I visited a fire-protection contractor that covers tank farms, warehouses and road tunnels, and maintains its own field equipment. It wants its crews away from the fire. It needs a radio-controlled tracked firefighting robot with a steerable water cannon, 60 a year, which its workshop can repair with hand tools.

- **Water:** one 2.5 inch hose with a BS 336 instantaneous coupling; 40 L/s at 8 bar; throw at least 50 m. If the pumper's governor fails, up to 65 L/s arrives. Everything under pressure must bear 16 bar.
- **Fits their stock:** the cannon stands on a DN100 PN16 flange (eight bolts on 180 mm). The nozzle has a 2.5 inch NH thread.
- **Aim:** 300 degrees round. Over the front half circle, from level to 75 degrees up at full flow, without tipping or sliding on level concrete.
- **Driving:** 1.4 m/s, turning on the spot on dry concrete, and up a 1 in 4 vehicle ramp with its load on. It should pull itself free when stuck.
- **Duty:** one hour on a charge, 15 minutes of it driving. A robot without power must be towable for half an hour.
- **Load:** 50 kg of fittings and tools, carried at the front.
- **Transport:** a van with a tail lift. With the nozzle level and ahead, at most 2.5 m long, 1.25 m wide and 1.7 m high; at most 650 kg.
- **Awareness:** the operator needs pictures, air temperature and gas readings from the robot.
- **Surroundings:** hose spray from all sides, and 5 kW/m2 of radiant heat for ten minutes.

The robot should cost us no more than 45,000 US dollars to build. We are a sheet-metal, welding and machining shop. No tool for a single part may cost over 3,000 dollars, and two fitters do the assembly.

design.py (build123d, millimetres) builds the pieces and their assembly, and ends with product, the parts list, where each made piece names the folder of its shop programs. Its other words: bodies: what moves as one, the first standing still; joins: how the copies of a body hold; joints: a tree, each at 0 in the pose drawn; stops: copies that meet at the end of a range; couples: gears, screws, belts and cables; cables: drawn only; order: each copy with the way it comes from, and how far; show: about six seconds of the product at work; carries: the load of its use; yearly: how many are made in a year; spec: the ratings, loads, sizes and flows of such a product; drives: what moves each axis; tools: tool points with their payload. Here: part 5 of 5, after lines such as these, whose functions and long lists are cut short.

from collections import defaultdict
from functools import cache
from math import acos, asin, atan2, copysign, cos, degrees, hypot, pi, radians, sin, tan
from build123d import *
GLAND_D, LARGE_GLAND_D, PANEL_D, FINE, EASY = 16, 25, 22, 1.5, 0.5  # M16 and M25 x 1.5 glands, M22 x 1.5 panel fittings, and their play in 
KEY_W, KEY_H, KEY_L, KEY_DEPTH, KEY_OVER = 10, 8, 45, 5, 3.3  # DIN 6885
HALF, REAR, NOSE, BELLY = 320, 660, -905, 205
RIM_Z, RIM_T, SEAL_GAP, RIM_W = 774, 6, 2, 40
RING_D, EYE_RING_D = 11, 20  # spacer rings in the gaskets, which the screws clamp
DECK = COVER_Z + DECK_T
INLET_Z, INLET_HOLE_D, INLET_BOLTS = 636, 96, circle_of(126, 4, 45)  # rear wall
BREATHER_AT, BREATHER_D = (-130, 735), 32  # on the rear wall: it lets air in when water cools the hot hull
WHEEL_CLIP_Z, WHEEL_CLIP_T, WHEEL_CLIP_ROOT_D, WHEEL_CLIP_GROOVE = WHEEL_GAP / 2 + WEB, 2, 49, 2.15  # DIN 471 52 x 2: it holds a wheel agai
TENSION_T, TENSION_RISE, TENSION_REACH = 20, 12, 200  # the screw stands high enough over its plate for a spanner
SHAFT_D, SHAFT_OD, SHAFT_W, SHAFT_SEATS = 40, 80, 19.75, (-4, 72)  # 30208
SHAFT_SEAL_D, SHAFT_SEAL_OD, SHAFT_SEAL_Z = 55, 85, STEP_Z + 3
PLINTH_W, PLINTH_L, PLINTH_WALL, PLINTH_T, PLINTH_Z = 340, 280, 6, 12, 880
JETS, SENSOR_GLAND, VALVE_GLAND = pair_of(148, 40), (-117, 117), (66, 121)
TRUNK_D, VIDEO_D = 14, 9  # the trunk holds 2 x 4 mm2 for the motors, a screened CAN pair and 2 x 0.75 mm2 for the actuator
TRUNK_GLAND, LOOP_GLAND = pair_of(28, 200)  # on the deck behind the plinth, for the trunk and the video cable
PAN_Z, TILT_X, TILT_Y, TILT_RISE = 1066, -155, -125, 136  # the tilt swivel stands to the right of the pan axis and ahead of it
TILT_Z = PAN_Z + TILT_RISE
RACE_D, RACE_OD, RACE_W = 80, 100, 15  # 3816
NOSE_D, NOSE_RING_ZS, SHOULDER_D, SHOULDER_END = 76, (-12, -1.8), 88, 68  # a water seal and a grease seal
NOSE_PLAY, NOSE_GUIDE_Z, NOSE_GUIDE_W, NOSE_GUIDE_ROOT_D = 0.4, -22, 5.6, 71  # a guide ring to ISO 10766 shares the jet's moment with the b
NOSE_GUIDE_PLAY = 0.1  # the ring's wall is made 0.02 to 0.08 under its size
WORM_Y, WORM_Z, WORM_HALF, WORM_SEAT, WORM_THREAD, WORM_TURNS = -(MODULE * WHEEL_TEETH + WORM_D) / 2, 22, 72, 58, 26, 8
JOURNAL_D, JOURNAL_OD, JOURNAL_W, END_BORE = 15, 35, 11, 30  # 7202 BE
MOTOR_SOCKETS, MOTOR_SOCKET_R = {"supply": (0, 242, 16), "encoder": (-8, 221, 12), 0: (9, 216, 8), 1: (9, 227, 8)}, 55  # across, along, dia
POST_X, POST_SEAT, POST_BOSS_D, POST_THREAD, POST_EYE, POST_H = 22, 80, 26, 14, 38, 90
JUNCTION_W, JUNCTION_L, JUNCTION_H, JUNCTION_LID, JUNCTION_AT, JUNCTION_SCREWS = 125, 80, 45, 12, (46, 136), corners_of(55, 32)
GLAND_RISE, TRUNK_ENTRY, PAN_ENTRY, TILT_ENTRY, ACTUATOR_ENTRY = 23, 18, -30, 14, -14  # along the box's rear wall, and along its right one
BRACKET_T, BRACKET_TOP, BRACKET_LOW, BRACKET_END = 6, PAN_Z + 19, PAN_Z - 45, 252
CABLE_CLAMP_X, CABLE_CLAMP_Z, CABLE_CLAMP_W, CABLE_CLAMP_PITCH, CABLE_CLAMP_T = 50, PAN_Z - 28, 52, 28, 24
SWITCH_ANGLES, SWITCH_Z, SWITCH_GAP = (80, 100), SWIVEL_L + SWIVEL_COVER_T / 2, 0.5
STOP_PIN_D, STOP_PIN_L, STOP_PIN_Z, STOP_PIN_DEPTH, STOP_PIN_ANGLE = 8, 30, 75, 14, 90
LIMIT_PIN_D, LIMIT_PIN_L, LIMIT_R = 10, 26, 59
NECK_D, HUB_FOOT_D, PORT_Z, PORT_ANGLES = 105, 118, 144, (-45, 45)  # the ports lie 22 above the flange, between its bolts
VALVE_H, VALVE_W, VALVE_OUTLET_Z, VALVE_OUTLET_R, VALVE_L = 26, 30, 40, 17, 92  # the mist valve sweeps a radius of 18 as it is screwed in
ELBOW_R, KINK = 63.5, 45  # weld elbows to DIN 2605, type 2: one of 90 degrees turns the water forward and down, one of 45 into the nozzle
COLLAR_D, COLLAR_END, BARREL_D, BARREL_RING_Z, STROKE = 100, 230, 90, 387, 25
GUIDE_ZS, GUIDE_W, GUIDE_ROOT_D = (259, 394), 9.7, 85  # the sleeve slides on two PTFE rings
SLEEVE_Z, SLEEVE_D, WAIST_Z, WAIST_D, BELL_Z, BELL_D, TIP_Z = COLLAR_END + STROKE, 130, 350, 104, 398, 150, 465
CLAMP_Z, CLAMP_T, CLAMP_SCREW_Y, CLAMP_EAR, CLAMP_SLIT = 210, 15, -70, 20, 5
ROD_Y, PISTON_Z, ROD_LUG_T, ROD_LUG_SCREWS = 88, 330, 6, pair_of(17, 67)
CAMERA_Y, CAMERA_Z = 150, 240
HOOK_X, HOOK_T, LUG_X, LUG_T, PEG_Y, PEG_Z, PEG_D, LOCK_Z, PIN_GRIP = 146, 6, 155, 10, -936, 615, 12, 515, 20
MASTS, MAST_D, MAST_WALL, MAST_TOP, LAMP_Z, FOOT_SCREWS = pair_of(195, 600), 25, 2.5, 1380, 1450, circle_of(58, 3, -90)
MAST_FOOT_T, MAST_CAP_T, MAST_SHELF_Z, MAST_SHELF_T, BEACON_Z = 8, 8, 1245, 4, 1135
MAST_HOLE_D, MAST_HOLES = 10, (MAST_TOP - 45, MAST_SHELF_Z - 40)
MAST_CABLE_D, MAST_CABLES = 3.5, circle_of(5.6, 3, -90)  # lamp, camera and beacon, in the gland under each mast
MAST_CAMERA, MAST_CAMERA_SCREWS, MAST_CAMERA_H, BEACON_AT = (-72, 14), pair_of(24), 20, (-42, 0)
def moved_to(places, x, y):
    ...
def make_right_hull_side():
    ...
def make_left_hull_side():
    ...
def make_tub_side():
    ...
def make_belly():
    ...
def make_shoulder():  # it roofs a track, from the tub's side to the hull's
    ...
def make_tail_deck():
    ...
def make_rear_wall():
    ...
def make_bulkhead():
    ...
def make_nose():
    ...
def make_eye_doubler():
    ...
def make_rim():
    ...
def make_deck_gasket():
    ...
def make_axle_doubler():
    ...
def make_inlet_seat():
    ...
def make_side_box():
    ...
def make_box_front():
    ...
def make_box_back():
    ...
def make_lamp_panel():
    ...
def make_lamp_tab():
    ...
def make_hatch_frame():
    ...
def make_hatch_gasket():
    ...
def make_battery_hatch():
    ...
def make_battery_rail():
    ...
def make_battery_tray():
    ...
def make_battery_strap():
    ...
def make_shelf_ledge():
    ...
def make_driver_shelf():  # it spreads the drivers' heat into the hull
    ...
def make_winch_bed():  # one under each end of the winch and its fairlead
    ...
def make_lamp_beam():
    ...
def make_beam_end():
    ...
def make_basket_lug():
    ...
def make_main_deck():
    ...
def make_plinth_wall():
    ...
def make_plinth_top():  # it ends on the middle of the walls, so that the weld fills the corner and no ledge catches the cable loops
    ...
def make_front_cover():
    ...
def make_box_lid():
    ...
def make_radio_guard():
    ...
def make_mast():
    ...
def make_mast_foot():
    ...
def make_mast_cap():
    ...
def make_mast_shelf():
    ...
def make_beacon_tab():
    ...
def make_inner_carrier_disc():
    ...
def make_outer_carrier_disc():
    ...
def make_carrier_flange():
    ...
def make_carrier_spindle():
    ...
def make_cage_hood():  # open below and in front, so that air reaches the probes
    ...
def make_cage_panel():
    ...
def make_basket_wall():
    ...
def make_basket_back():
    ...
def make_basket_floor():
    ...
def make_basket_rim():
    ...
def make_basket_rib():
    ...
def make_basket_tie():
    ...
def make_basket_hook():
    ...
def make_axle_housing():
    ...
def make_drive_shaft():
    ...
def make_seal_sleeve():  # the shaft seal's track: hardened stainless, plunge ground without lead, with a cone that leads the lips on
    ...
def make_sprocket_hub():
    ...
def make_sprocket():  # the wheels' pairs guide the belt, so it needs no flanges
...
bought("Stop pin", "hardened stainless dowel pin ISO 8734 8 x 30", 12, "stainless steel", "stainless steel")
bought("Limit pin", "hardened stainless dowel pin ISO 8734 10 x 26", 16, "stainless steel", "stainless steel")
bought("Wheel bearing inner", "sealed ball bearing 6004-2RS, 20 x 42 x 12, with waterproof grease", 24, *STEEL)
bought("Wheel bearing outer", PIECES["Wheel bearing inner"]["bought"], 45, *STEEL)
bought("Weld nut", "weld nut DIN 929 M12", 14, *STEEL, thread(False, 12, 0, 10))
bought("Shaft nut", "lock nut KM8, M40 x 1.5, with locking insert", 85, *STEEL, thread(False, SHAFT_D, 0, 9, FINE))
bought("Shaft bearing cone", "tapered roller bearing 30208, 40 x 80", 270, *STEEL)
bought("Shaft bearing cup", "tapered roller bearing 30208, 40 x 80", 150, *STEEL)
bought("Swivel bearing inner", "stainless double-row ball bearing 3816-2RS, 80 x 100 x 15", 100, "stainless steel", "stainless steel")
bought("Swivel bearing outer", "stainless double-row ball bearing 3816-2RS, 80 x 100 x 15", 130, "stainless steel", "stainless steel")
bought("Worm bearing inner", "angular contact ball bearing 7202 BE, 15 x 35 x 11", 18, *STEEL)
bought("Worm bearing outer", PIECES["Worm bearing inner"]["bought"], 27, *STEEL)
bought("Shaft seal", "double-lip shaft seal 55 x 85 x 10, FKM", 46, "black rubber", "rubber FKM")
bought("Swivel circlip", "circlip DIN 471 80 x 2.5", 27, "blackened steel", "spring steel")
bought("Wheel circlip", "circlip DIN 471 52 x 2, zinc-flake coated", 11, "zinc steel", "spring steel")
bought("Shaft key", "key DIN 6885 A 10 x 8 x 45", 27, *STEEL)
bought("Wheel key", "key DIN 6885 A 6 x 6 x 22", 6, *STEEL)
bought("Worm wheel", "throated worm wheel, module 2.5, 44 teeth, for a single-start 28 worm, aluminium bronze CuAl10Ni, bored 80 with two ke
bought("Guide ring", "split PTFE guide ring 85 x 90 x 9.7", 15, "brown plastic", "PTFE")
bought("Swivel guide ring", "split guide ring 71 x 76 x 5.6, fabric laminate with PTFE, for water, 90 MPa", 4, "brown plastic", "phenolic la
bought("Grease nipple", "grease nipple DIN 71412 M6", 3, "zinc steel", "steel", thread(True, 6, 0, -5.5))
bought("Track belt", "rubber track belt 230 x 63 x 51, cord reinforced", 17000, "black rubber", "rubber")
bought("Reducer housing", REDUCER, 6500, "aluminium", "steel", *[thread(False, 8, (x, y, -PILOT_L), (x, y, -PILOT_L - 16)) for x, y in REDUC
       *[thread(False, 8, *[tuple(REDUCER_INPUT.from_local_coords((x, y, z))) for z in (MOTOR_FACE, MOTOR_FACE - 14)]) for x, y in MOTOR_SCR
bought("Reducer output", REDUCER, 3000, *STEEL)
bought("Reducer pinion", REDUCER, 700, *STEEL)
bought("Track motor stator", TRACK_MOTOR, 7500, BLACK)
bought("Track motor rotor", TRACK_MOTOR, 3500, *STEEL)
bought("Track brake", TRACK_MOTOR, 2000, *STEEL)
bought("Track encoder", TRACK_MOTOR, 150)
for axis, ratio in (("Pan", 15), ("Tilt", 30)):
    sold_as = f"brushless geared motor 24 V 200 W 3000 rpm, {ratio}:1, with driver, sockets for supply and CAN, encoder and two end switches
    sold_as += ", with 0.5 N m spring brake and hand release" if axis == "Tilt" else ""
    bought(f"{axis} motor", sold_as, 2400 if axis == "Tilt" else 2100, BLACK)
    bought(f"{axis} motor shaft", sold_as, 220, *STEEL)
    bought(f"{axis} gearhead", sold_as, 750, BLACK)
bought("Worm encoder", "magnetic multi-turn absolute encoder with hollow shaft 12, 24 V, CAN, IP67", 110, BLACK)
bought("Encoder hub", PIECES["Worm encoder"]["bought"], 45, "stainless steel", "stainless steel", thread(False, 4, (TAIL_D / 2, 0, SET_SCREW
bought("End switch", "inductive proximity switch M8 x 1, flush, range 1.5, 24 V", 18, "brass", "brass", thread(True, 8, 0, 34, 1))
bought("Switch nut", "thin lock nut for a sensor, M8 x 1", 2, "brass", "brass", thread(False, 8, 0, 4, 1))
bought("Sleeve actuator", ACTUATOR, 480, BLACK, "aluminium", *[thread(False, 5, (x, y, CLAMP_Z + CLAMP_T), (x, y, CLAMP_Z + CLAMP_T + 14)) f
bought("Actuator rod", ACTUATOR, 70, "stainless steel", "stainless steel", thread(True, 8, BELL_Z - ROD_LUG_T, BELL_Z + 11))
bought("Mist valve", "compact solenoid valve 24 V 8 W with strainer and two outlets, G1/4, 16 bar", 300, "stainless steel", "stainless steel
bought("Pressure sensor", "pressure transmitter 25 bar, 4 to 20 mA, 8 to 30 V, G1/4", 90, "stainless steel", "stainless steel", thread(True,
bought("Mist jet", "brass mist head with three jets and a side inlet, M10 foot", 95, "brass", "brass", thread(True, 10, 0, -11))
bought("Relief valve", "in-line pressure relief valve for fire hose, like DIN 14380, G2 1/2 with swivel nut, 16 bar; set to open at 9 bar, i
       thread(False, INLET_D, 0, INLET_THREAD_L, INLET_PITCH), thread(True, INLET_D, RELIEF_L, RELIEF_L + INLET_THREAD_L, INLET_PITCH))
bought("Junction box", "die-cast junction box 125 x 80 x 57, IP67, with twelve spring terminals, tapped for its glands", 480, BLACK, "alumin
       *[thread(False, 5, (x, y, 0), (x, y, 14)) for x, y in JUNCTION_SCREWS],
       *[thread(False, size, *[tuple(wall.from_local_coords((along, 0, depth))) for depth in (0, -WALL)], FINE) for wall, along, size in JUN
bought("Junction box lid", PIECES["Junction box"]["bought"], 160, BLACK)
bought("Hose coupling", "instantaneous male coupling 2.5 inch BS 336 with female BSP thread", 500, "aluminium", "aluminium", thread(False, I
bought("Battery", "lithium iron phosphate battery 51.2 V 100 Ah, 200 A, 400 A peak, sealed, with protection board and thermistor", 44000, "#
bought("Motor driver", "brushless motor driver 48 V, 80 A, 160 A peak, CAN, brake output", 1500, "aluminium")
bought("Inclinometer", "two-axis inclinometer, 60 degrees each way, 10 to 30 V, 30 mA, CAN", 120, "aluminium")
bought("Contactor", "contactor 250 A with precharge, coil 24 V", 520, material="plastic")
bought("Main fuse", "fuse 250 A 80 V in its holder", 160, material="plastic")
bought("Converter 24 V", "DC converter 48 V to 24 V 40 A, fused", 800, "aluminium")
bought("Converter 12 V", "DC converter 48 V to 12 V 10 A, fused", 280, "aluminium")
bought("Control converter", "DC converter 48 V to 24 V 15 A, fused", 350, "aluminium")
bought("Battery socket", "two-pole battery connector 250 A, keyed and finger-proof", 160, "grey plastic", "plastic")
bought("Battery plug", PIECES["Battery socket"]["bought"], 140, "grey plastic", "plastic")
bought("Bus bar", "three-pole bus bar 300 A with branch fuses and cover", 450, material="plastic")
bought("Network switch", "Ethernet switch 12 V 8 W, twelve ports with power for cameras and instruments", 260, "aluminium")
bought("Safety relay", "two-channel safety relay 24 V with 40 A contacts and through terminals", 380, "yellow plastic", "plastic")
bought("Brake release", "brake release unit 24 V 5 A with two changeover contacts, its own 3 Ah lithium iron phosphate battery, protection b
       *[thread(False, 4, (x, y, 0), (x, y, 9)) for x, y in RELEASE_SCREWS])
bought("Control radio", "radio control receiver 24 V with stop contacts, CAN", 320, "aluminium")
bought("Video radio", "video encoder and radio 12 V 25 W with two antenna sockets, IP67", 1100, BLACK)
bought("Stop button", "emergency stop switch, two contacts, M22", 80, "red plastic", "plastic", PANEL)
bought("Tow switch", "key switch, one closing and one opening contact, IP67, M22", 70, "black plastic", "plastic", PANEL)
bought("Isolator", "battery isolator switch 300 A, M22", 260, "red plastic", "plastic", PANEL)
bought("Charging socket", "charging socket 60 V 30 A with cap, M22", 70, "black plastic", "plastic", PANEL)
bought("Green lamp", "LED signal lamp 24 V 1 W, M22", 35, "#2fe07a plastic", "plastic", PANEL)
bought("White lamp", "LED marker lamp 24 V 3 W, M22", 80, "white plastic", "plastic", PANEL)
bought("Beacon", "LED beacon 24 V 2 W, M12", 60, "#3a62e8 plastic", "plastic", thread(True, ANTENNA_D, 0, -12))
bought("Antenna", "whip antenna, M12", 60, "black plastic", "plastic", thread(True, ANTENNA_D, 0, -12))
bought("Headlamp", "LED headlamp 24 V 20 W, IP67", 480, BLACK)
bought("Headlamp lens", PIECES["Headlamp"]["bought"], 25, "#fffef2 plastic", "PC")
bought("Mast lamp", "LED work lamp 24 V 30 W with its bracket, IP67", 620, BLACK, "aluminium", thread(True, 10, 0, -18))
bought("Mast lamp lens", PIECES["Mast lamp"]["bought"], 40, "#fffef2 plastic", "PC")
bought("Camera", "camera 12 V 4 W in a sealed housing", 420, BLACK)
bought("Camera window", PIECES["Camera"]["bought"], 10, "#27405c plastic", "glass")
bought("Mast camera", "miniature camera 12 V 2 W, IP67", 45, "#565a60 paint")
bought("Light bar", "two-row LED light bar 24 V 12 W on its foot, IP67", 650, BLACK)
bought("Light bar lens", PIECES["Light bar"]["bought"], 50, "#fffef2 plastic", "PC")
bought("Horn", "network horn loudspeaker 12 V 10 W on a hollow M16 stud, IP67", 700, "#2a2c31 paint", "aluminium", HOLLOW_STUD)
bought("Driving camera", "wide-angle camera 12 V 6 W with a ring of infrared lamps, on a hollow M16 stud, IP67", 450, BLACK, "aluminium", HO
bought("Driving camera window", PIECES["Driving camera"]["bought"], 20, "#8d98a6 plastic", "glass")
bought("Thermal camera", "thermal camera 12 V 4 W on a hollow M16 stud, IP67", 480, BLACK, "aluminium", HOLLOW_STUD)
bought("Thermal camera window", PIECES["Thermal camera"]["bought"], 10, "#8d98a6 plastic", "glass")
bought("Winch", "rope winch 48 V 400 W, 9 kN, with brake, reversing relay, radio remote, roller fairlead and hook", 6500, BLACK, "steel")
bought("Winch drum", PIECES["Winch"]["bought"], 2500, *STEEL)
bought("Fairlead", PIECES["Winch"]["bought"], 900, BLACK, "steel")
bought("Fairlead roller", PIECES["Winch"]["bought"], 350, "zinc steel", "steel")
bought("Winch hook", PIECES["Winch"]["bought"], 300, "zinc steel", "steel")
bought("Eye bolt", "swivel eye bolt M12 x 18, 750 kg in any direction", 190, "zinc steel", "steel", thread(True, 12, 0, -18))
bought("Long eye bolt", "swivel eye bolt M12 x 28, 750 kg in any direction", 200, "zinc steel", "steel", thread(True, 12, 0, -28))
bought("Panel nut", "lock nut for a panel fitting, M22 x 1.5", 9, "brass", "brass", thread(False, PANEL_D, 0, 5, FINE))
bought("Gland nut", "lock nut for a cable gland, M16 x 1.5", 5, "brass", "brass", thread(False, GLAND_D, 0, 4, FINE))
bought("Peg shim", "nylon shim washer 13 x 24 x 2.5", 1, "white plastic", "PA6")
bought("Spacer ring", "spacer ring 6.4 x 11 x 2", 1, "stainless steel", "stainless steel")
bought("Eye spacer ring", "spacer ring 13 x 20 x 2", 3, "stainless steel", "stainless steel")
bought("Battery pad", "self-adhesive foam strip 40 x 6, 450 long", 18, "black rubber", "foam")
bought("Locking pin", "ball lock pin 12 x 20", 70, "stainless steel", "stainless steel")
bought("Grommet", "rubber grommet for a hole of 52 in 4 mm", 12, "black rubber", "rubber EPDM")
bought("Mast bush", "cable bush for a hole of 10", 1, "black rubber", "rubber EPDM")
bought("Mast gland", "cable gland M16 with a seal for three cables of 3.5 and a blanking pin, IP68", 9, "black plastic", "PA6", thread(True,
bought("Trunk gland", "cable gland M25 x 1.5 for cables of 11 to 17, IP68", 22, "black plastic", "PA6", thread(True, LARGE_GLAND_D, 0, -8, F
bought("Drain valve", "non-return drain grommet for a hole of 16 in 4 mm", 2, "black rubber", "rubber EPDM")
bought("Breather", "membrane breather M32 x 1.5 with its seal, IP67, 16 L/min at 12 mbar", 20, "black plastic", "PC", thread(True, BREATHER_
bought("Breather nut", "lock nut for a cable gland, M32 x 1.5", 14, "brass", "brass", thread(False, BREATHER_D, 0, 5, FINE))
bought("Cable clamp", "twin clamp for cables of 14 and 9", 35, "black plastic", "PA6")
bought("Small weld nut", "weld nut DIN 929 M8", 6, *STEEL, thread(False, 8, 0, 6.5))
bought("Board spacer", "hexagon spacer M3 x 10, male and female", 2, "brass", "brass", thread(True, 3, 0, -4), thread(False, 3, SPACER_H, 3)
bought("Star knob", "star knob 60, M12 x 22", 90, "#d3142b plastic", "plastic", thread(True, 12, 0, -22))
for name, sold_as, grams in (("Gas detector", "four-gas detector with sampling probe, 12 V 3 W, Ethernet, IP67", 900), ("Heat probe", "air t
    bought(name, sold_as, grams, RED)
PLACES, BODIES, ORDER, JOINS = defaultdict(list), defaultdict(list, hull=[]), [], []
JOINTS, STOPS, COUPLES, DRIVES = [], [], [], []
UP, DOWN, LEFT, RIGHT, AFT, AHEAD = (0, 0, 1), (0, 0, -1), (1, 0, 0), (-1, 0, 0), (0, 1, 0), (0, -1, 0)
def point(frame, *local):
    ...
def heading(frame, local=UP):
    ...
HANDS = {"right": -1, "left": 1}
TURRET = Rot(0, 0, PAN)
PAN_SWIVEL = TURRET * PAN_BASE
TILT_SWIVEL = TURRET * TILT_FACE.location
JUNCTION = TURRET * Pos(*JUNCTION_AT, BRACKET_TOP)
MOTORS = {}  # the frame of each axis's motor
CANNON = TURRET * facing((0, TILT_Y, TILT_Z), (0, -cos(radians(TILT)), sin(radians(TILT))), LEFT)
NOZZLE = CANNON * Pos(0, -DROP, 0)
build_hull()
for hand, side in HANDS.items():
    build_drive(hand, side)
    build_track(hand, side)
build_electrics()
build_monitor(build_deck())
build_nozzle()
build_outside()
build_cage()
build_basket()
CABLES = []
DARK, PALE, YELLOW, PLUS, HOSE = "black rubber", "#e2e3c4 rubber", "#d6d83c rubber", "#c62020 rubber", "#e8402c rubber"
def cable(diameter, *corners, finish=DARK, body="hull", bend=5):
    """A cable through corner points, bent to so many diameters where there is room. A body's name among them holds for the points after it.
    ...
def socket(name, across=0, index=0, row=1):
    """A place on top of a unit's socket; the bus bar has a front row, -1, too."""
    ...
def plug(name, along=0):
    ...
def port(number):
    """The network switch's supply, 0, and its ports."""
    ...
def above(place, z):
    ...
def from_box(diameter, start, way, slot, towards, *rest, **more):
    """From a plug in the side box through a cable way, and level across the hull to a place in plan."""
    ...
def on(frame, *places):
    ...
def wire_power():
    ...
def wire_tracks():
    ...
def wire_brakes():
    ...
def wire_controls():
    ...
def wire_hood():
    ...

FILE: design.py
def wire_masts():
    (upper, lower), camera_z = MAST_HOLES, MAST_SHELF_Z + MAST_SHELF_T + MAST_CAMERA_H / 2
    for k, (x, y) in enumerate(MASTS):
        def climb(hole, z):
            foot, across = moved_to(MAST_CABLES, x, y)[hole], round(MAST_CABLES[hole][0])
            return [foot, above(foot, DECK + 60), (x + across, y - 6.8, z - 120), (x + across, y - 6.8, z), (x + across, y + 55, z)]

        from_box(MAST_CABLE_D, plug("mast lamps", 6 * k - 3), 2, k, *climb(0, upper), (x, y + 70, LAMP_Z), (x, y + 32, LAMP_Z))
        back = (x + MAST_CAMERA[0] + 14, y + MAST_CAMERA[1] + 11, camera_z)
        from_box(MAST_CABLE_D, port(8 + k), 2, 4 + k, *climb(1, lower), (x - 15, y + 62, camera_z), (x - 30, *back[1:]), back)
        if x < 0:
            beacon = (x + BEACON_AT[0], y)
            from_box(MAST_CABLE_D, plug("signals", 4), 2, 10, *climb(2, lower), (beacon[0], y + 55, BEACON_Z - 35), above(beacon, BEACON_Z - 35), above(beacon, BEACON_Z + MAST_SHELF_T - 12))


def wire_monitor():
    level = PAN_Z - PORT_Z
    radial = lambda side, r, across=0: (side * (r + across) * sin(radians(45)), (r - across) * sin(radians(45)), level)
    coil = radial(1, sum(VALVE_GLAND) * sin(radians(45)), 0.5 - VALVE_H / 2)
    for slot, name, gland, end in ((8, "pressure", SENSOR_GLAND, radial(-1, NECK_D / 2 + 70)), (9, "valve", VALVE_GLAND, coil)):
        from_box(4, plug(name), 0, slot, gland, above(gland, level), end, bend=4)
    # A hose runs from each of the valve's outlets to the inlet of one mist head.
    (right, left), outlet, z = JETS, NECK_D / 2 + VALVE_OUTLET_Z, PLINTH_Z + 6
    cable(6, radial(1, outlet, VALVE_OUTLET_R), radial(1, outlet, 45), (118, 75, z + 20), (left[0], 112, z), (left[0], left[1] + 22, z), bend=3)
    cable(6, radial(1, outlet, -VALVE_OUTLET_R), radial(1, outlet, -60), (-35, 120, z), (-95, 88, z), (right[0], 88, z), (right[0], right[1] + 22, z), bend=3)
    pan_x, pan_z = WORM_Y, PAN_Z - WORM_Z
    by_worm = lambda aft, up, inward=0: point(TILT_SWIVEL, aft, WORM_Y + up, WORM_Z + inward)  # from the middle of the tilt worm
    motor = lambda axis, name, lift: on(MOTORS[axis], *[(MOTOR_SOCKET_R + r, *MOTOR_SOCKETS[name][:2]) for r in (lift, 0)])
    rear = lambda along, y: on(JUNCTION, (along, TERMINALS_Y[1], GLAND_RISE), (along, y - JUNCTION_AT[1], GLAND_RISE))
    side = lambda along, x: on(JUNCTION, (TERMINALS_X[0], along, GLAND_RISE), (x - JUNCTION_AT[0], along, GLAND_RISE))
    # Both loops are 1.2 m long. They drop from the clamp, 270 from the pan axis, to the deck, and wind round the plinth's smooth wall, 90 below its fittings;
    # at either end of the travel they need 0.95 m.
    clamp_y, lying = BRACKET_END + CABLE_CLAMP_T / 2, DECK + TRUNK_D / 2
    trunk_x, video_x = (CABLE_CLAMP_X + k * CABLE_CLAMP_PITCH / 2 for k in (1, -1))
    straight = lambda gland: [gland, above(gland, RIM_Z), above(gland, DECK + 35)]
    clamped = lambda x: on(TURRET, *[(x, clamp_y, CABLE_CLAMP_Z + z) for z in (-120, -20, 20)])
    from_box(TRUNK_D, socket("Safety relay", -7), 1, 7, *straight(TRUNK_GLAND), above(TRUNK_GLAND, DECK + 120), (75, 250, DECK + 120), (205, 215, lying), (240, 340, lying), (-270, 350, lying), (-270, 205, lying + 10), "turret",
             *clamped(trunk_x), *rear(TRUNK_ENTRY, clamp_y)[::-1], bend=7)
    x, y, z = TILT_X + WORM_Z, TILT_Y + POST_X, TILT_Z + POST_SEAT + POST_EYE  # the post's eye
    tilt_loop = [(-210, 18, -85), (-106, 16, -66), (-55, 32, -130), (0, 32, -82), (0, 32, -50)]  # slack between the eye and the camera, for the tilt's whole range
    from_box(VIDEO_D, port(7), 1, 9, *straight(LOOP_GLAND), above(LOOP_GLAND, DECK + 85), (120, 180, DECK + 70), (235, 160, lying), (275, 260, lying), (240, 365, lying), (-200, 365, lying + 14),
             (-270, 290, lying + 45), (-230, 225, DECK + 70), "turret", *clamped(video_x), *on(TURRET, (video_x, clamp_y, PAN_Z + 90), (-50, 225, TILT_Z + 10), (x, 90, z - 35), (x, y + 50, z), (x, y - 32, z)), "cannon",
             *on(NOZZLE * Pos(0, CAMERA_Y, CAMERA_Z), *tilt_loop), finish=PALE, bend=8)
    turret = lambda diameter, *places, bend=8, **more: cable(diameter, *places, body="turret", bend=bend, **more)
    turret(9, *rear(PAN_ENTRY, 255), *on(TURRET, (-30, 255, PAN_Z + 125)), *motor("pan", "supply", 70), finish=YELLOW, bend=4)
    turret(9, *side(TILT_ENTRY, -110), *on(TURRET, (-125, 150, TILT_Z + 45)), by_worm(90, 158, -26), by_worm(-50, 162, -26), by_worm(-115, 70, -14), by_worm(-250, 68, -14), *motor("tilt", "supply", 45), finish=PALE, bend=4)
    turret(5, *side(ACTUATOR_ENTRY, -68), *on(TURRET, (-60, 130, TILT_Z + 40), (-40, 0, TILT_Z + 70)), "cannon",
           *on(CANNON, (-30, 55, 0), (-48, 10, 110)), *on(NOZZLE, (-70, ROD_Y, CLAMP_Z - 20), (-70, ROD_Y, PISTON_Z - 40), (-19, ROD_Y, PISTON_Z - 40)), bend=6)
    turret(4, *on(TURRET, (pan_x - 17, -98, pan_z), (pan_x - 45, -98, pan_z), (pan_x - 30, -55, pan_z - 50), (pan_x + 30, 160, pan_z - 52), (pan_x + 56, 265, pan_z - 20), (pan_x + 50, 285, pan_z + 85)), *motor("pan", "encoder", 30), bend=5)
    turret(4, by_worm(98, 0, -17), by_worm(98, -5, -42), by_worm(60, -42, -10), by_worm(-60, -52, 15), by_worm(-200, -52, 35), by_worm(-270, 0, 70), by_worm(-285, 85, 50), *motor("tilt", "encoder", 25), bend=5)
    for k, angle in enumerate(SWITCH_ANGLES):
        out = lambda frame, r: point(frame * Rot(0, 0, angle), SHOULDER_D / 2 + r, 0, SWITCH_Z)
        turret(3.5, out(PAN_SWIVEL, 42 + SWITCH_GAP), out(PAN_SWIVEL, 62 + 8 * k), *on(TURRET, (100 + 8 * k, 110, pan_z + 8 * k), (-10, 215, pan_z + 8 * k), (8 * k - 16, 290 + 18 * k, pan_z + 80)), *motor("pan", k, 25))
        turret(3.5, out(TILT_SWIVEL, 42 + SWITCH_GAP), out(TILT_SWIVEL, 70 - 8 * k), by_worm(-85, 150 - 8 * k, 30), by_worm(-130, 55, 14 - 8 * k), by_worm(-240, 55, 14 - 8 * k), *motor("tilt", k, 22))


wire_power()
wire_tracks()
wire_brakes()
wire_controls()
wire_hood()
wire_masts()
wire_monitor()
HOSE_D, HOSE_Y = 75, REAR + INLET_LAND_L + 4 + RELIEF_L + COUPLING_L
cable(HOSE_D, (0, HOSE_Y, INLET_Z), (0, HOSE_Y + 230, INLET_Z), (140, 1620, HOSE_D / 2), (-20, 2020, HOSE_D / 2), (-900, 2180, HOSE_D / 2), finish=HOSE)

if __name__ == "__main__":
    assembly = Compound(children=[
        *[at * make_right_hull_side() for at in PLACES["Right hull side"]],  # Right hull side
        *[at * make_left_hull_side() for at in PLACES["Left hull side"]],  # Left hull side
        *[at * make_belly() for at in PLACES["Belly"]],  # Belly
        *[at * make_tub_side() for at in PLACES["Tub side"]],  # Tub side
        *[at * make_shoulder() for at in PLACES["Shoulder"]],  # Shoulder
        *[at * make_tail_deck() for at in PLACES["Tail deck"]],  # Tail deck
        *[at * make_rear_wall() for at in PLACES["Rear wall"]],  # Rear wall
        *[at * make_bulkhead() for at in PLACES["Bulkhead"]],  # Bulkhead
        *[at * make_frame_post() for at in PLACES["Frame post"]],  # Frame post
        *[at * make_nose() for at in PLACES["Nose"]],  # Nose
        *[at * make_eye_doubler() for at in PLACES["Eye doubler"]],  # Eye doubler
        *[at * make_rim() for at in PLACES["Rim"]],  # Rim
        *[at * make_axle_doubler() for at in PLACES["Axle doubler"]],  # Axle doubler
        *[at * make_inlet_seat() for at in PLACES["Inlet seat"]],  # Inlet seat
        *[at * make_side_box() for at in PLACES["Side box"]],  # Side box
        *[at * make_box_front() for at in PLACES["Box front"]],  # Box front
        *[at * make_box_back() for at in PLACES["Box back"]],  # Box back
        *[at * make_battery_rail() for at in PLACES["Battery rail"]],  # Battery rail
        *[at * make_battery_tray() for at in PLACES["Battery tray"]],  # Battery tray
        *[at * make_shelf_ledge() for at in PLACES["Shelf ledge"]],  # Shelf ledge
        *[at * make_winch_bed() for at in PLACES["Winch bed"]],  # Winch bed
        *[at * make_lamp_beam() for at in PLACES["Lamp beam"]],  # Lamp beam
        *[at * make_lamp_tab() for at in PLACES["Lamp tab"]],  # Lamp tab
        *[at * make_beam_end() for at in PLACES["Beam end"]],  # Beam end
        *[at * make_basket_lug() for at in PLACES["Basket lug"]],  # Basket lug
        *[at * make_tension_lug() for at in PLACES["Tension lug"]],  # Tension lug
        *[at * make_camera_bracket() for at in PLACES["Camera bracket"]],  # Camera bracket
        *[at * make_sleeve_lug() for at in PLACES["Sleeve lug"]],  # Sleeve lug
        *[at * make_hatch_frame() for at in PLACES["Hatch frame"]],  # Hatch frame
        *[at * make_battery_hatch() for at in PLACES["Battery hatch"]],  # Battery hatch
        *[at * make_mast() for at in PLACES["Mast"]],  # Mast
        *[at * make_mast_foot() for at in PLACES["Mast foot"]],  # Mast foot
        *[at * make_mast_shelf() for at in PLACES["Mast shelf"]],  # Mast shelf
        *[at * make_beacon_tab() for at in PLACES["Beacon tab"]],  # Beacon tab
        *[at * make_mast_cap() for at in PLACES["Mast cap"]],  # Mast cap
        *[at * make_inner_plate() for at in PLACES["Inner plate"]],  # Inner plate
        *[at * make_outer_plate() for at in PLACES["Outer plate"]],  # Outer plate
        *[at * make_frame_stay() for at in PLACES["Frame stay"]],  # Frame stay
        *[at * make_battery_strap() for at in PLACES["Battery strap"]],  # Battery strap
        *[at * make_tension_block() for at in PLACES["Tension block"]],  # Tension block
        *[at * make_axle_spacer() for at in PLACES["Axle spacer"]],  # Axle spacer
        *[at * make_sprocket_plate() for at in PLACES["Sprocket plate"]],  # Sprocket plate
        *[at * make_axle_housing() for at in PLACES["Axle housing"]],  # Axle housing
        *[at * make_sprocket_hub() for at in PLACES["Sprocket hub"]],  # Sprocket hub
        *[at * make_wheel_axle() for at in PLACES["Wheel axle"]],  # Wheel axle
        *[at * make_frame_tie() for at in PLACES["Frame tie"]],  # Frame tie
        *[at * make_drive_shaft() for at in PLACES["Drive shaft"]],  # Drive shaft
        *[at * make_seal_sleeve() for at in PLACES["Seal sleeve"]],  # Seal sleeve
        *[at * make_worm() for at in PLACES["Worm"]],  # Worm
        *[at * make_main_deck() for at in PLACES["Main deck"]],  # Main deck
        *[at * make_plinth_wall() for at in PLACES["Plinth wall"]],  # Plinth wall
        *[at * make_plinth_top() for at in PLACES["Plinth top"]],  # Plinth top
        *[at * make_front_cover() for at in PLACES["Front cover"]],  # Front cover
        *[at * make_box_lid() for at in PLACES["Box lid"]],  # Box lid
        *[at * make_lamp_panel() for at in PLACES["Lamp panel"]],  # Lamp panel
        *[at * make_inner_carrier_disc() for at in PLACES["Inner carrier disc"]],  # Inner carrier disc
        *[at * make_outer_carrier_disc() for at in PLACES["Outer carrier disc"]],  # Outer carrier disc
        *[at * make_carrier_flange() for at in PLACES["Carrier flange"]],  # Carrier flange
        *[at * make_cage_hood() for at in PLACES["Cage hood"]],  # Cage hood
        *[at * make_cage_panel() for at in PLACES["Cage panel"]],  # Cage panel
        *[at * make_basket_wall() for at in PLACES["Basket wall"]],  # Basket wall
        *[at * make_basket_back() for at in PLACES["Basket back"]],  # Basket back
        *[at * make_basket_floor() for at in PLACES["Basket floor"]],  # Basket floor
        *[at * make_basket_hook() for at in PLACES["Basket hook"]],  # Basket hook
        *[at * make_radio_guard() for at in PLACES["Radio guard"]],  # Radio guard
        *[at * make_driver_shelf() for at in PLACES["Driver shelf"]],  # Driver shelf
        *[at * make_basket_rim() for at in PLACES["Basket rim"]],  # Basket rim
        *[at * make_basket_rib() for at in PLACES["Basket rib"]],  # Basket rib
        *[at * make_basket_tie() for at in PLACES["Basket tie"]],  # Basket tie
        *[at * make_carrier_spindle() for at in PLACES["Carrier spindle"]],  # Carrier spindle
        *[at * make_nozzle_clamp() for at in PLACES["Nozzle clamp"]],  # Nozzle clamp
        *[at * make_idler() for at in PLACES["Idler"]],  # Idler
        *[at * make_road_wheel() for at in PLACES["Road wheel"]],  # Road wheel
        *[at * make_seal_bush() for at in PLACES["Seal bush"]],  # Seal bush
        *[at * make_gear_housing() for at in PLACES["Gear housing"]],  # Gear housing
        *[at * make_worm_cap() for at in PLACES["Worm cap"]],  # Worm cap
        *[at * make_motor_plate() for at in PLACES["Motor plate"]],  # Motor plate
        *[at * make_cable_post() for at in PLACES["Cable post"]],  # Cable post
        *[at * make_box_bracket() for at in PLACES["Box bracket"]],  # Box bracket
        *[at * make_hub_tube() for at in PLACES["Hub tube"]],  # Hub tube
        *[at * make_bearing_cover() for at in PLACES["Bearing cover"]],  # Bearing cover
        *[at * make_tilt_cover() for at in PLACES["Tilt cover"]],  # Tilt cover
        *[at * make_straightener() for at in PLACES["Straightener"]],  # Straightener
        *[at * make_baffle() for at in PLACES["Baffle"]],  # Baffle
        *[at * make_barrel() for at in PLACES["Barrel"]],  # Barrel
        *[at * make_spray_sleeve() for at in PLACES["Spray sleeve"]],  # Spray sleeve
        *[at * make_waterway() for at in PLACES["Waterway"]],  # Waterway
        *[at * make_feed_pipe() for at in PLACES["Feed pipe"]],  # Feed pipe
        *[at * make_feed_flange() for at in PLACES["Feed flange"]],  # Feed flange
        *[at * make_tie_collar() for at in PLACES["Tie collar"]],  # Tie collar
        *[at * make_inlet() for at in PLACES["Inlet"]],  # Inlet
        *[at * make_pedestal() for at in PLACES["Pedestal"]],  # Pedestal
        *[at * make_pedestal_flange() for at in PLACES["Pedestal flange"]],  # Pedestal flange
        *[at * make_outlet_spigot() for at in PLACES["Outlet spigot"]],  # Outlet spigot
        *[at * make_nozzle_nipple() for at in PLACES["Nozzle nipple"]],  # Nozzle nipple
        *[at * make_baffle_stem() for at in PLACES["Baffle stem"]],  # Baffle stem
        *[at * make_worm_wheel() for at in PLACES["Worm wheel"]],  # Worm wheel
        *[at * make_sprocket() for at in PLACES["Sprocket"]],  # Sprocket
        *[at * make_idler_tyre() for at in PLACES["Idler tyre"]],  # Idler tyre
        *[at * make_road_tyre() for at in PLACES["Road tyre"]],  # Road tyre
        *[at * make_deck_gasket() for at in PLACES["Deck gasket"]],  # Deck gasket
        *[at * make_hatch_gasket() for at in PLACES["Hatch gasket"]],  # Hatch gasket
        *[at * make_nozzle_gasket() for at in PLACES["Nozzle gasket"]],  # Nozzle gasket
        *[at * make_bumper() for at in PLACES["Bumper"]],  # Bumper
        *[at * make_controller_board() for at in PLACES["Controller board"]],  # Controller board
        *[at * make_cap_screw(3, 6) for at in PLACES["Cap screw M3x6"]],  # Cap screw M3x6
        *[at * make_cap_screw(4, 8) for at in PLACES["Cap screw M4x8"]],  # Cap screw M4x8
        *[at * make_cap_screw(5, 16) for at in PLACES["Cap screw M5x16"]],  # Cap screw M5x16
        *[at * make_cap_screw(5, 25) for at in PLACES["Cap screw M5x25"]],  # Cap screw M5x25
        *[at * make_cap_screw(5, 30) for at in PLACES["Cap screw M5x30"]],  # Cap screw M5x30
        *[at * make_cap_screw(5, 70) for at in PLACES["Cap screw M5x70"]],  # Cap screw M5x70
        *[at * make_cap_screw(6, 12) for at in PLACES["Cap screw M6x12"]],  # Cap screw M6x12
        *[at * make_cap_screw(6, 16) for at in PLACES["Cap screw M6x16"]],  # Cap screw M6x16
        *[at * make_cap_screw(6, 40) for at in PLACES["Cap screw M6x40"]],  # Cap screw M6x40
        *[at * make_cap_screw(8, 12) for at in PLACES["Cap screw M8x12"]],  # Cap screw M8x12
        *[at * make_cap_screw(8, 16) for at in PLACES["Cap screw M8x16"]],  # Cap screw M8x16
        *[at * make_cap_screw(8, 20) for at in PLACES["Cap screw M8x20"]],  # Cap screw M8x20
        *[at * make_cap_screw(8, 25) for at in PLACES["Cap screw M8x25"]],  # Cap screw M8x25
        *[at * make_cap_screw(8, 30) for at in PLACES["Cap screw M8x30"]],  # Cap screw M8x30
        *[at * make_cap_screw(8, 50) for at in PLACES["Cap screw M8x50"]],  # Cap screw M8x50
        *[at * make_cap_screw(12, 30) for at in PLACES["Cap screw M12x30"]],  # Cap screw M12x30
        *[at * make_button_screw(4, 10) for at in PLACES["Button screw M4x10"]],  # Button screw M4x10
        *[at * make_button_screw(6, 10) for at in PLACES["Button screw M6x10"]],  # Button screw M6x10
        *[at * make_button_screw(6, 12) for at in PLACES["Button screw M6x12"]],  # Button screw M6x12
        *[at * make_button_screw(6, 16) for at in PLACES["Button screw M6x16"]],  # Button screw M6x16
        *[at * make_button_screw(8, 80) for at in PLACES["Button screw M8x80"]],  # Button screw M8x80
        *[at * make_hex_bolt(10, 55) for at in PLACES["Hex bolt M10x55"]],  # Hex bolt M10x55
        *[at * make_hex_bolt(10, TENSION_REACH) for at in PLACES["Hex bolt M10x200"]],  # Hex bolt M10x200
        *[at * make_nut(10, 16, 8.4) for at in PLACES["Nut M10"]],  # Nut M10
        *[at * make_hex_bolt(16, 50) for at in PLACES["Hex bolt M16x50"]],  # Hex bolt M16x50
        *[at * make_nut(6, 10, 5.2, 1.8) for at in PLACES["Lock nut M6"]],  # Lock nut M6
        *[at * make_nut(8, 13, 6.8, 2.4) for at in PLACES["Lock nut M8"]],  # Lock nut M8
        *[at * make_nut(20, 30, 18, 6) for at in PLACES["Lock nut M20"]],  # Lock nut M20
        *[at * make_nut(12, 18, 6) for at in PLACES["Thin nut M12"]],  # Thin nut M12
        *[at * make_pin(PEG_D, 30) for at in PLACES["Peg"]],  # Peg
        *[at * make_set_screw(4, 5) for at in PLACES["Set screw"]],  # Set screw
        *[at * make_pin(STOP_PIN_D, STOP_PIN_L) for at in PLACES["Stop pin"]],  # Stop pin
        *[at * make_pin(LIMIT_PIN_D, LIMIT_PIN_L) for at in PLACES["Limit pin"]],  # Limit pin
        *[at * make_gland() for at in PLACES["Cable gland"]],  # Cable gland
        *[at * make_gland(True) for at in PLACES["Mast gland"]],  # Mast gland
        *[at * make_large_gland() for at in PLACES["Trunk gland"]],  # Trunk gland
        *[at * make_drain_valve() for at in PLACES["Drain valve"]],  # Drain valve
        *[at * make_breather() for at in PLACES["Breather"]],  # Breather
        *[at * make_nut(BREATHER_D, 36, 5) for at in PLACES["Breather nut"]],  # Breather nut
        *[at * make_grease_nipple() for at in PLACES["Grease nipple"]],  # Grease nipple
        *[at * make_cable_clamp() for at in PLACES["Cable clamp"]],  # Cable clamp
        *[at * make_o_ring(141, 3) for at in PLACES["Axle O ring"]],  # Axle O ring
        *[at * make_o_ring(71, 2.65) for at in PLACES["Swivel O ring"]],  # Swivel O ring
        *[at * make_o_ring(80, 2.5) for at in PLACES["Bush O ring"]],  # Bush O ring
        *[at * make_o_ring(86, 2.5) for at in PLACES["Sleeve O ring"]],  # Sleeve O ring
        *[at * make_o_ring(75, 3) for at in PLACES["Feed O ring"]],  # Feed O ring
        *[at * make_o_ring(87, 3) for at in PLACES["Inlet O ring"]],  # Inlet O ring
        *[at * make_circlip(GUIDE_ROOT_D, BARREL_D, GUIDE_W) for at in PLACES["Guide ring"]],  # Guide ring
        *[at * make_circlip(NOSE_GUIDE_ROOT_D, NOSE_D - NOSE_GUIDE_PLAY, NOSE_GUIDE_W) for at in PLACES["Swivel guide ring"]],  # Swivel guide ring
        *[at * make_ring(20, 27, 12) for at in PLACES["Wheel bearing inner"]],  # Wheel bearing inner
        *[at * make_ring(27.6, 42, 12) for at in PLACES["Wheel bearing outer"]],  # Wheel bearing outer
        *[at * make_flange_bolt(10, 25) for at in PLACES["Axle bolt"]],  # Axle bolt

        *[at * make_flange_bolt(10, 35) for at in PLACES["Stay bolt"]],  # Stay bolt
        *[at * make_flange_bolt(10, 45) for at in PLACES["Long axle bolt"]],  # Long axle bolt
        *[at * make_ring(8.4, 23, WASHER_T, 0) for at in PLACES["Wide washer"]],  # Wide washer
        *[at * make_elbow(90) for at in PLACES["Weld elbow 90"]],  # Weld elbow 90
        *[at * make_elbow(KINK) for at in PLACES["Weld elbow 45"]],  # Weld elbow 45
        *[at * make_nut(12, 19, 10) for at in PLACES["Weld nut"]],  # Weld nut
        *[at * make_shaft_nut() for at in PLACES["Shaft nut"]],  # Shaft nut
        *[at * make_ring(SHAFT_D, 60, SHAFT_W, 1) for at in PLACES["Shaft bearing cone"]],  # Shaft bearing cone
        *[at * make_ring(60.1, SHAFT_OD, SHAFT_W, 1) for at in PLACES["Shaft bearing cup"]],  # Shaft bearing cup
        *[at * make_ring(RACE_D, 89, RACE_W, 0.6) for at in PLACES["Swivel bearing inner"]],  # Swivel bearing inner
        *[at * make_ring(89.1, RACE_OD, RACE_W, 0.6) for at in PLACES["Swivel bearing outer"]],  # Swivel bearing outer
        *[at * make_ring(JOURNAL_D, 24, JOURNAL_W) for at in PLACES["Worm bearing inner"]],  # Worm bearing inner
        *[at * make_ring(24.1, JOURNAL_OD, JOURNAL_W) for at in PLACES["Worm bearing outer"]],  # Worm bearing outer
        *[at * make_ring(SHAFT_SEAL_D, SHAFT_SEAL_OD, 10, 1) for at in PLACES["Shaft seal"]],  # Shaft seal
        *[at * make_circlip(76.5, 90, 2.5) for at in PLACES["Swivel circlip"]],  # Swivel circlip
        *[at * make_circlip(WHEEL_CLIP_ROOT_D, 59, WHEEL_CLIP_T) for at in PLACES["Wheel circlip"]],  # Wheel circlip
        *[at * make_key(KEY_W, KEY_H, KEY_L) for at in PLACES["Shaft key"]],  # Shaft key
        *[at * make_key(6, 6, WHEEL_KEY["length"]) for at in PLACES["Wheel key"]],  # Wheel key
        *[at * make_track_belt() for at in PLACES["Track belt"]],  # Track belt
        *[at * make_reducer_housing() for at in PLACES["Reducer housing"]],  # Reducer housing
        *[at * make_reducer_output() for at in PLACES["Reducer output"]],  # Reducer output
        *[at * make_reducer_pinion() for at in PLACES["Reducer pinion"]],  # Reducer pinion
        *[at * make_track_motor_stator() for at in PLACES["Track motor stator"]],  # Track motor stator
        *[at * make_track_motor_rotor() for at in PLACES["Track motor rotor"]],  # Track motor rotor
        *[at * make_track_brake() for at in PLACES["Track brake"]],  # Track brake
        *[at * make_track_encoder() for at in PLACES["Track encoder"]],  # Track encoder
        *[at * make_monitor_motor(False) for at in PLACES["Pan motor"]],  # Pan motor
        *[at * make_motor_shaft() for at in PLACES["Pan motor shaft"]],  # Pan motor shaft
        *[at * make_gearhead() for at in PLACES["Pan gearhead"]],  # Pan gearhead
        *[at * make_monitor_motor(True) for at in PLACES["Tilt motor"]],  # Tilt motor
        *[at * make_motor_shaft() for at in PLACES["Tilt motor shaft"]],  # Tilt motor shaft
        *[at * make_gearhead() for at in PLACES["Tilt gearhead"]],  # Tilt gearhead
        *[at * make_worm_encoder() for at in PLACES["Worm encoder"]],  # Worm encoder
        *[at * make_encoder_hub() for at in PLACES["Encoder hub"]],  # Encoder hub
        *[at * make_junction_box() for at in PLACES["Junction box"]],  # Junction box
        *[at * make_junction_lid() for at in PLACES["Junction box lid"]],  # Junction box lid
        *[at * make_end_switch() for at in PLACES["End switch"]],  # End switch
        *[at * make_nut(8, 11, 4) for at in PLACES["Switch nut"]],  # Switch nut
        *[at * make_actuator() for at in PLACES["Sleeve actuator"]],  # Sleeve actuator
        *[at * make_actuator_rod() for at in PLACES["Actuator rod"]],  # Actuator rod
        *[at * make_mist_valve() for at in PLACES["Mist valve"]],  # Mist valve
        *[at * make_pressure_sensor() for at in PLACES["Pressure sensor"]],  # Pressure sensor
        *[at * make_mist_jet() for at in PLACES["Mist jet"]],  # Mist jet
        *[at * make_relief_valve() for at in PLACES["Relief valve"]],  # Relief valve
        *[at * make_hose_coupling() for at in PLACES["Hose coupling"]],  # Hose coupling
        *[at * make_battery() for at in PLACES["Battery"]],  # Battery
        *[at * make_unit("Motor driver") for at in PLACES["Motor driver"]],  # Motor driver
        *[at * make_unit("Inclinometer") for at in PLACES["Inclinometer"]],  # Inclinometer
        *[at * make_unit("Contactor") for at in PLACES["Contactor"]],  # Contactor
        *[at * make_unit("Main fuse") for at in PLACES["Main fuse"]],  # Main fuse
        *[at * make_unit("Converter 24 V") for at in PLACES["Converter 24 V"]],  # Converter 24 V
        *[at * make_unit("Converter 12 V") for at in PLACES["Converter 12 V"]],  # Converter 12 V
        *[at * make_unit("Control converter") for at in PLACES["Control converter"]],  # Control converter
        *[at * make_unit("Battery socket") for at in PLACES["Battery socket"]],  # Battery socket
        *[at * make_battery_plug() for at in PLACES["Battery plug"]],  # Battery plug
        *[at * make_unit("Bus bar") for at in PLACES["Bus bar"]],  # Bus bar
        *[at * make_unit("Network switch") for at in PLACES["Network switch"]],  # Network switch
        *[at * make_unit("Safety relay") for at in PLACES["Safety relay"]],  # Safety relay
        *[at * make_brake_release() for at in PLACES["Brake release"]],  # Brake release
        *[at * make_unit("Control radio") for at in PLACES["Control radio"]],  # Control radio
        *[at * make_unit("Video radio") for at in PLACES["Video radio"]],  # Video radio
        *[at * make_stop_button() for at in PLACES["Stop button"]],  # Stop button
        *[at * make_tow_switch() for at in PLACES["Tow switch"]],  # Tow switch
        *[at * make_isolator() for at in PLACES["Isolator"]],  # Isolator
        *[at * make_charging_socket() for at in PLACES["Charging socket"]],  # Charging socket
        *[at * make_green_lamp() for at in PLACES["Green lamp"]],  # Green lamp
        *[at * make_white_lamp() for at in PLACES["White lamp"]],  # White lamp
        *[at * make_beacon() for at in PLACES["Beacon"]],  # Beacon
        *[at * make_antenna() for at in PLACES["Antenna"]],  # Antenna
        *[at * make_headlamp() for at in PLACES["Headlamp"]],  # Headlamp
        *[at * make_headlamp_lens() for at in PLACES["Headlamp lens"]],  # Headlamp lens
        *[at * make_mast_lamp() for at in PLACES["Mast lamp"]],  # Mast lamp
        *[at * make_mast_lamp_lens() for at in PLACES["Mast lamp lens"]],  # Mast lamp lens
        *[at * make_camera() for at in PLACES["Camera"]],  # Camera
        *[at * make_camera_window() for at in PLACES["Camera window"]],  # Camera window
        *[at * make_mast_camera() for at in PLACES["Mast camera"]],  # Mast camera
        *[at * make_light_bar() for at in PLACES["Light bar"]],  # Light bar
        *[at * make_light_bar_lens() for at in PLACES["Light bar lens"]],  # Light bar lens
        *[at * make_horn() for at in PLACES["Horn"]],  # Horn
        *[at * make_driving_camera() for at in PLACES["Driving camera"]],  # Driving camera
        *[at * make_lens(62) for at in PLACES["Driving camera window"]],  # Driving camera window
        *[at * make_thermal_camera() for at in PLACES["Thermal camera"]],  # Thermal camera
        *[at * make_lens(34) for at in PLACES["Thermal camera window"]],  # Thermal camera window
        *[at * make_instrument("Gas detector") for at in PLACES["Gas detector"]],  # Gas detector
        *[at * make_instrument("Heat probe") for at in PLACES["Heat probe"]],  # Heat probe
        *[at * make_winch() for at in PLACES["Winch"]],  # Winch
        *[at * make_winch_drum() for at in PLACES["Winch drum"]],  # Winch drum
        *[at * make_fairlead() for at in PLACES["Fairlead"]],  # Fairlead
        *[at * make_ring(12, ROLLER_D, 2 * DRUM_HALF - 1, 1) for at in PLACES["Fairlead roller"]],  # Fairlead roller
        *[at * make_winch_hook() for at in PLACES["Winch hook"]],  # Winch hook
        *[at * make_eye_bolt(18) for at in PLACES["Eye bolt"]],  # Eye bolt
        *[at * make_eye_bolt(28) for at in PLACES["Long eye bolt"]],  # Long eye bolt
        *[at * make_nut(PANEL_D, 27, 5) for at in PLACES["Panel nut"]],  # Panel nut
        *[at * make_nut(GLAND_D, 20, 4) for at in PLACES["Gland nut"]],  # Gland nut
        *[at * make_ring(13, 24, 2.5, 0) for at in PLACES["Peg shim"]],  # Peg shim
        *[at * make_ring(6.4, RING_D, SEAL_GAP, 0) for at in PLACES["Spacer ring"]],  # Spacer ring
        *[at * make_ring(13, EYE_RING_D, SEAL_GAP, 0) for at in PLACES["Eye spacer ring"]],  # Eye spacer ring
        *[at * make_battery_pad() for at in PLACES["Battery pad"]],  # Battery pad
        *[at * make_locking_pin() for at in PLACES["Locking pin"]],  # Locking pin
        *[at * make_grommet() for at in PLACES["Grommet"]],  # Grommet
        *[at * make_mast_bush() for at in PLACES["Mast bush"]],  # Mast bush
        *[at * make_nut(8, 14, 6.5) for at in PLACES["Small weld nut"]],  # Small weld nut
        *[at * make_board_spacer() for at in PLACES["Board spacer"]],  # Board spacer
        *[at * make_star_knob() for at in PLACES["Star knob"]],  # Star knob
    ])

product = {
    "name": "Tracked firefighting robot",
    "yearly": 60,
    "pieces": PIECES,
    "bodies": dict(BODIES),
    "joins": JOINS,
    "joints": JOINTS,
    "stops": STOPS,
    "couples": COUPLES,
    "drives": DRIVES,
    "cables": CABLES,
    "order": ORDER,
    "tools": [{"on": "Barrel-1", "at": point(NOZZLE, 0, 0, TIP_Z), "payload_kg": 35}],
    "carries": [{"on": ["Basket floor-1"], "newtons": 500}],
    "show": [
        {"light": True, "seconds": 0.5},
        {"move": {f"{hand} drive": 360 for hand in HANDS}, "seconds": 1.5},
        {"move": {"pan": -120, "tilt": 25}, "seconds": 1.5},
        {"move": {"pan": 55, "tilt": 45, "spray": -STROKE}, "seconds": 2},
        {"move": {"pan": 0, "tilt": 0, "spray": 0}, "seconds": 1},
    ],
    "spec": {
        "grams": 500000,
        "volts": 51.2,
        "mates": [["Pedestal flange-1", "PCD 180"]],
        "flows": [{"of": "water", "bar": 8, "in": [0, HOSE_Y - 22, INLET_Z], "out": point(NOZZLE, 0, 0, TIP_Z - 15)}],
        "loads": [{"on": "Barrel-1", "newtons": 2000, "way": heading(NOZZLE, DOWN)},  # the jet's recoil at the relief valve's 10 bar; the waterway is proved at 16
                  {"in": "Waterway-1", "bar": 16}, {"in": "Feed pipe-1", "bar": 16}, {"in": "Barrel-1", "bar": 16}],
    },
}
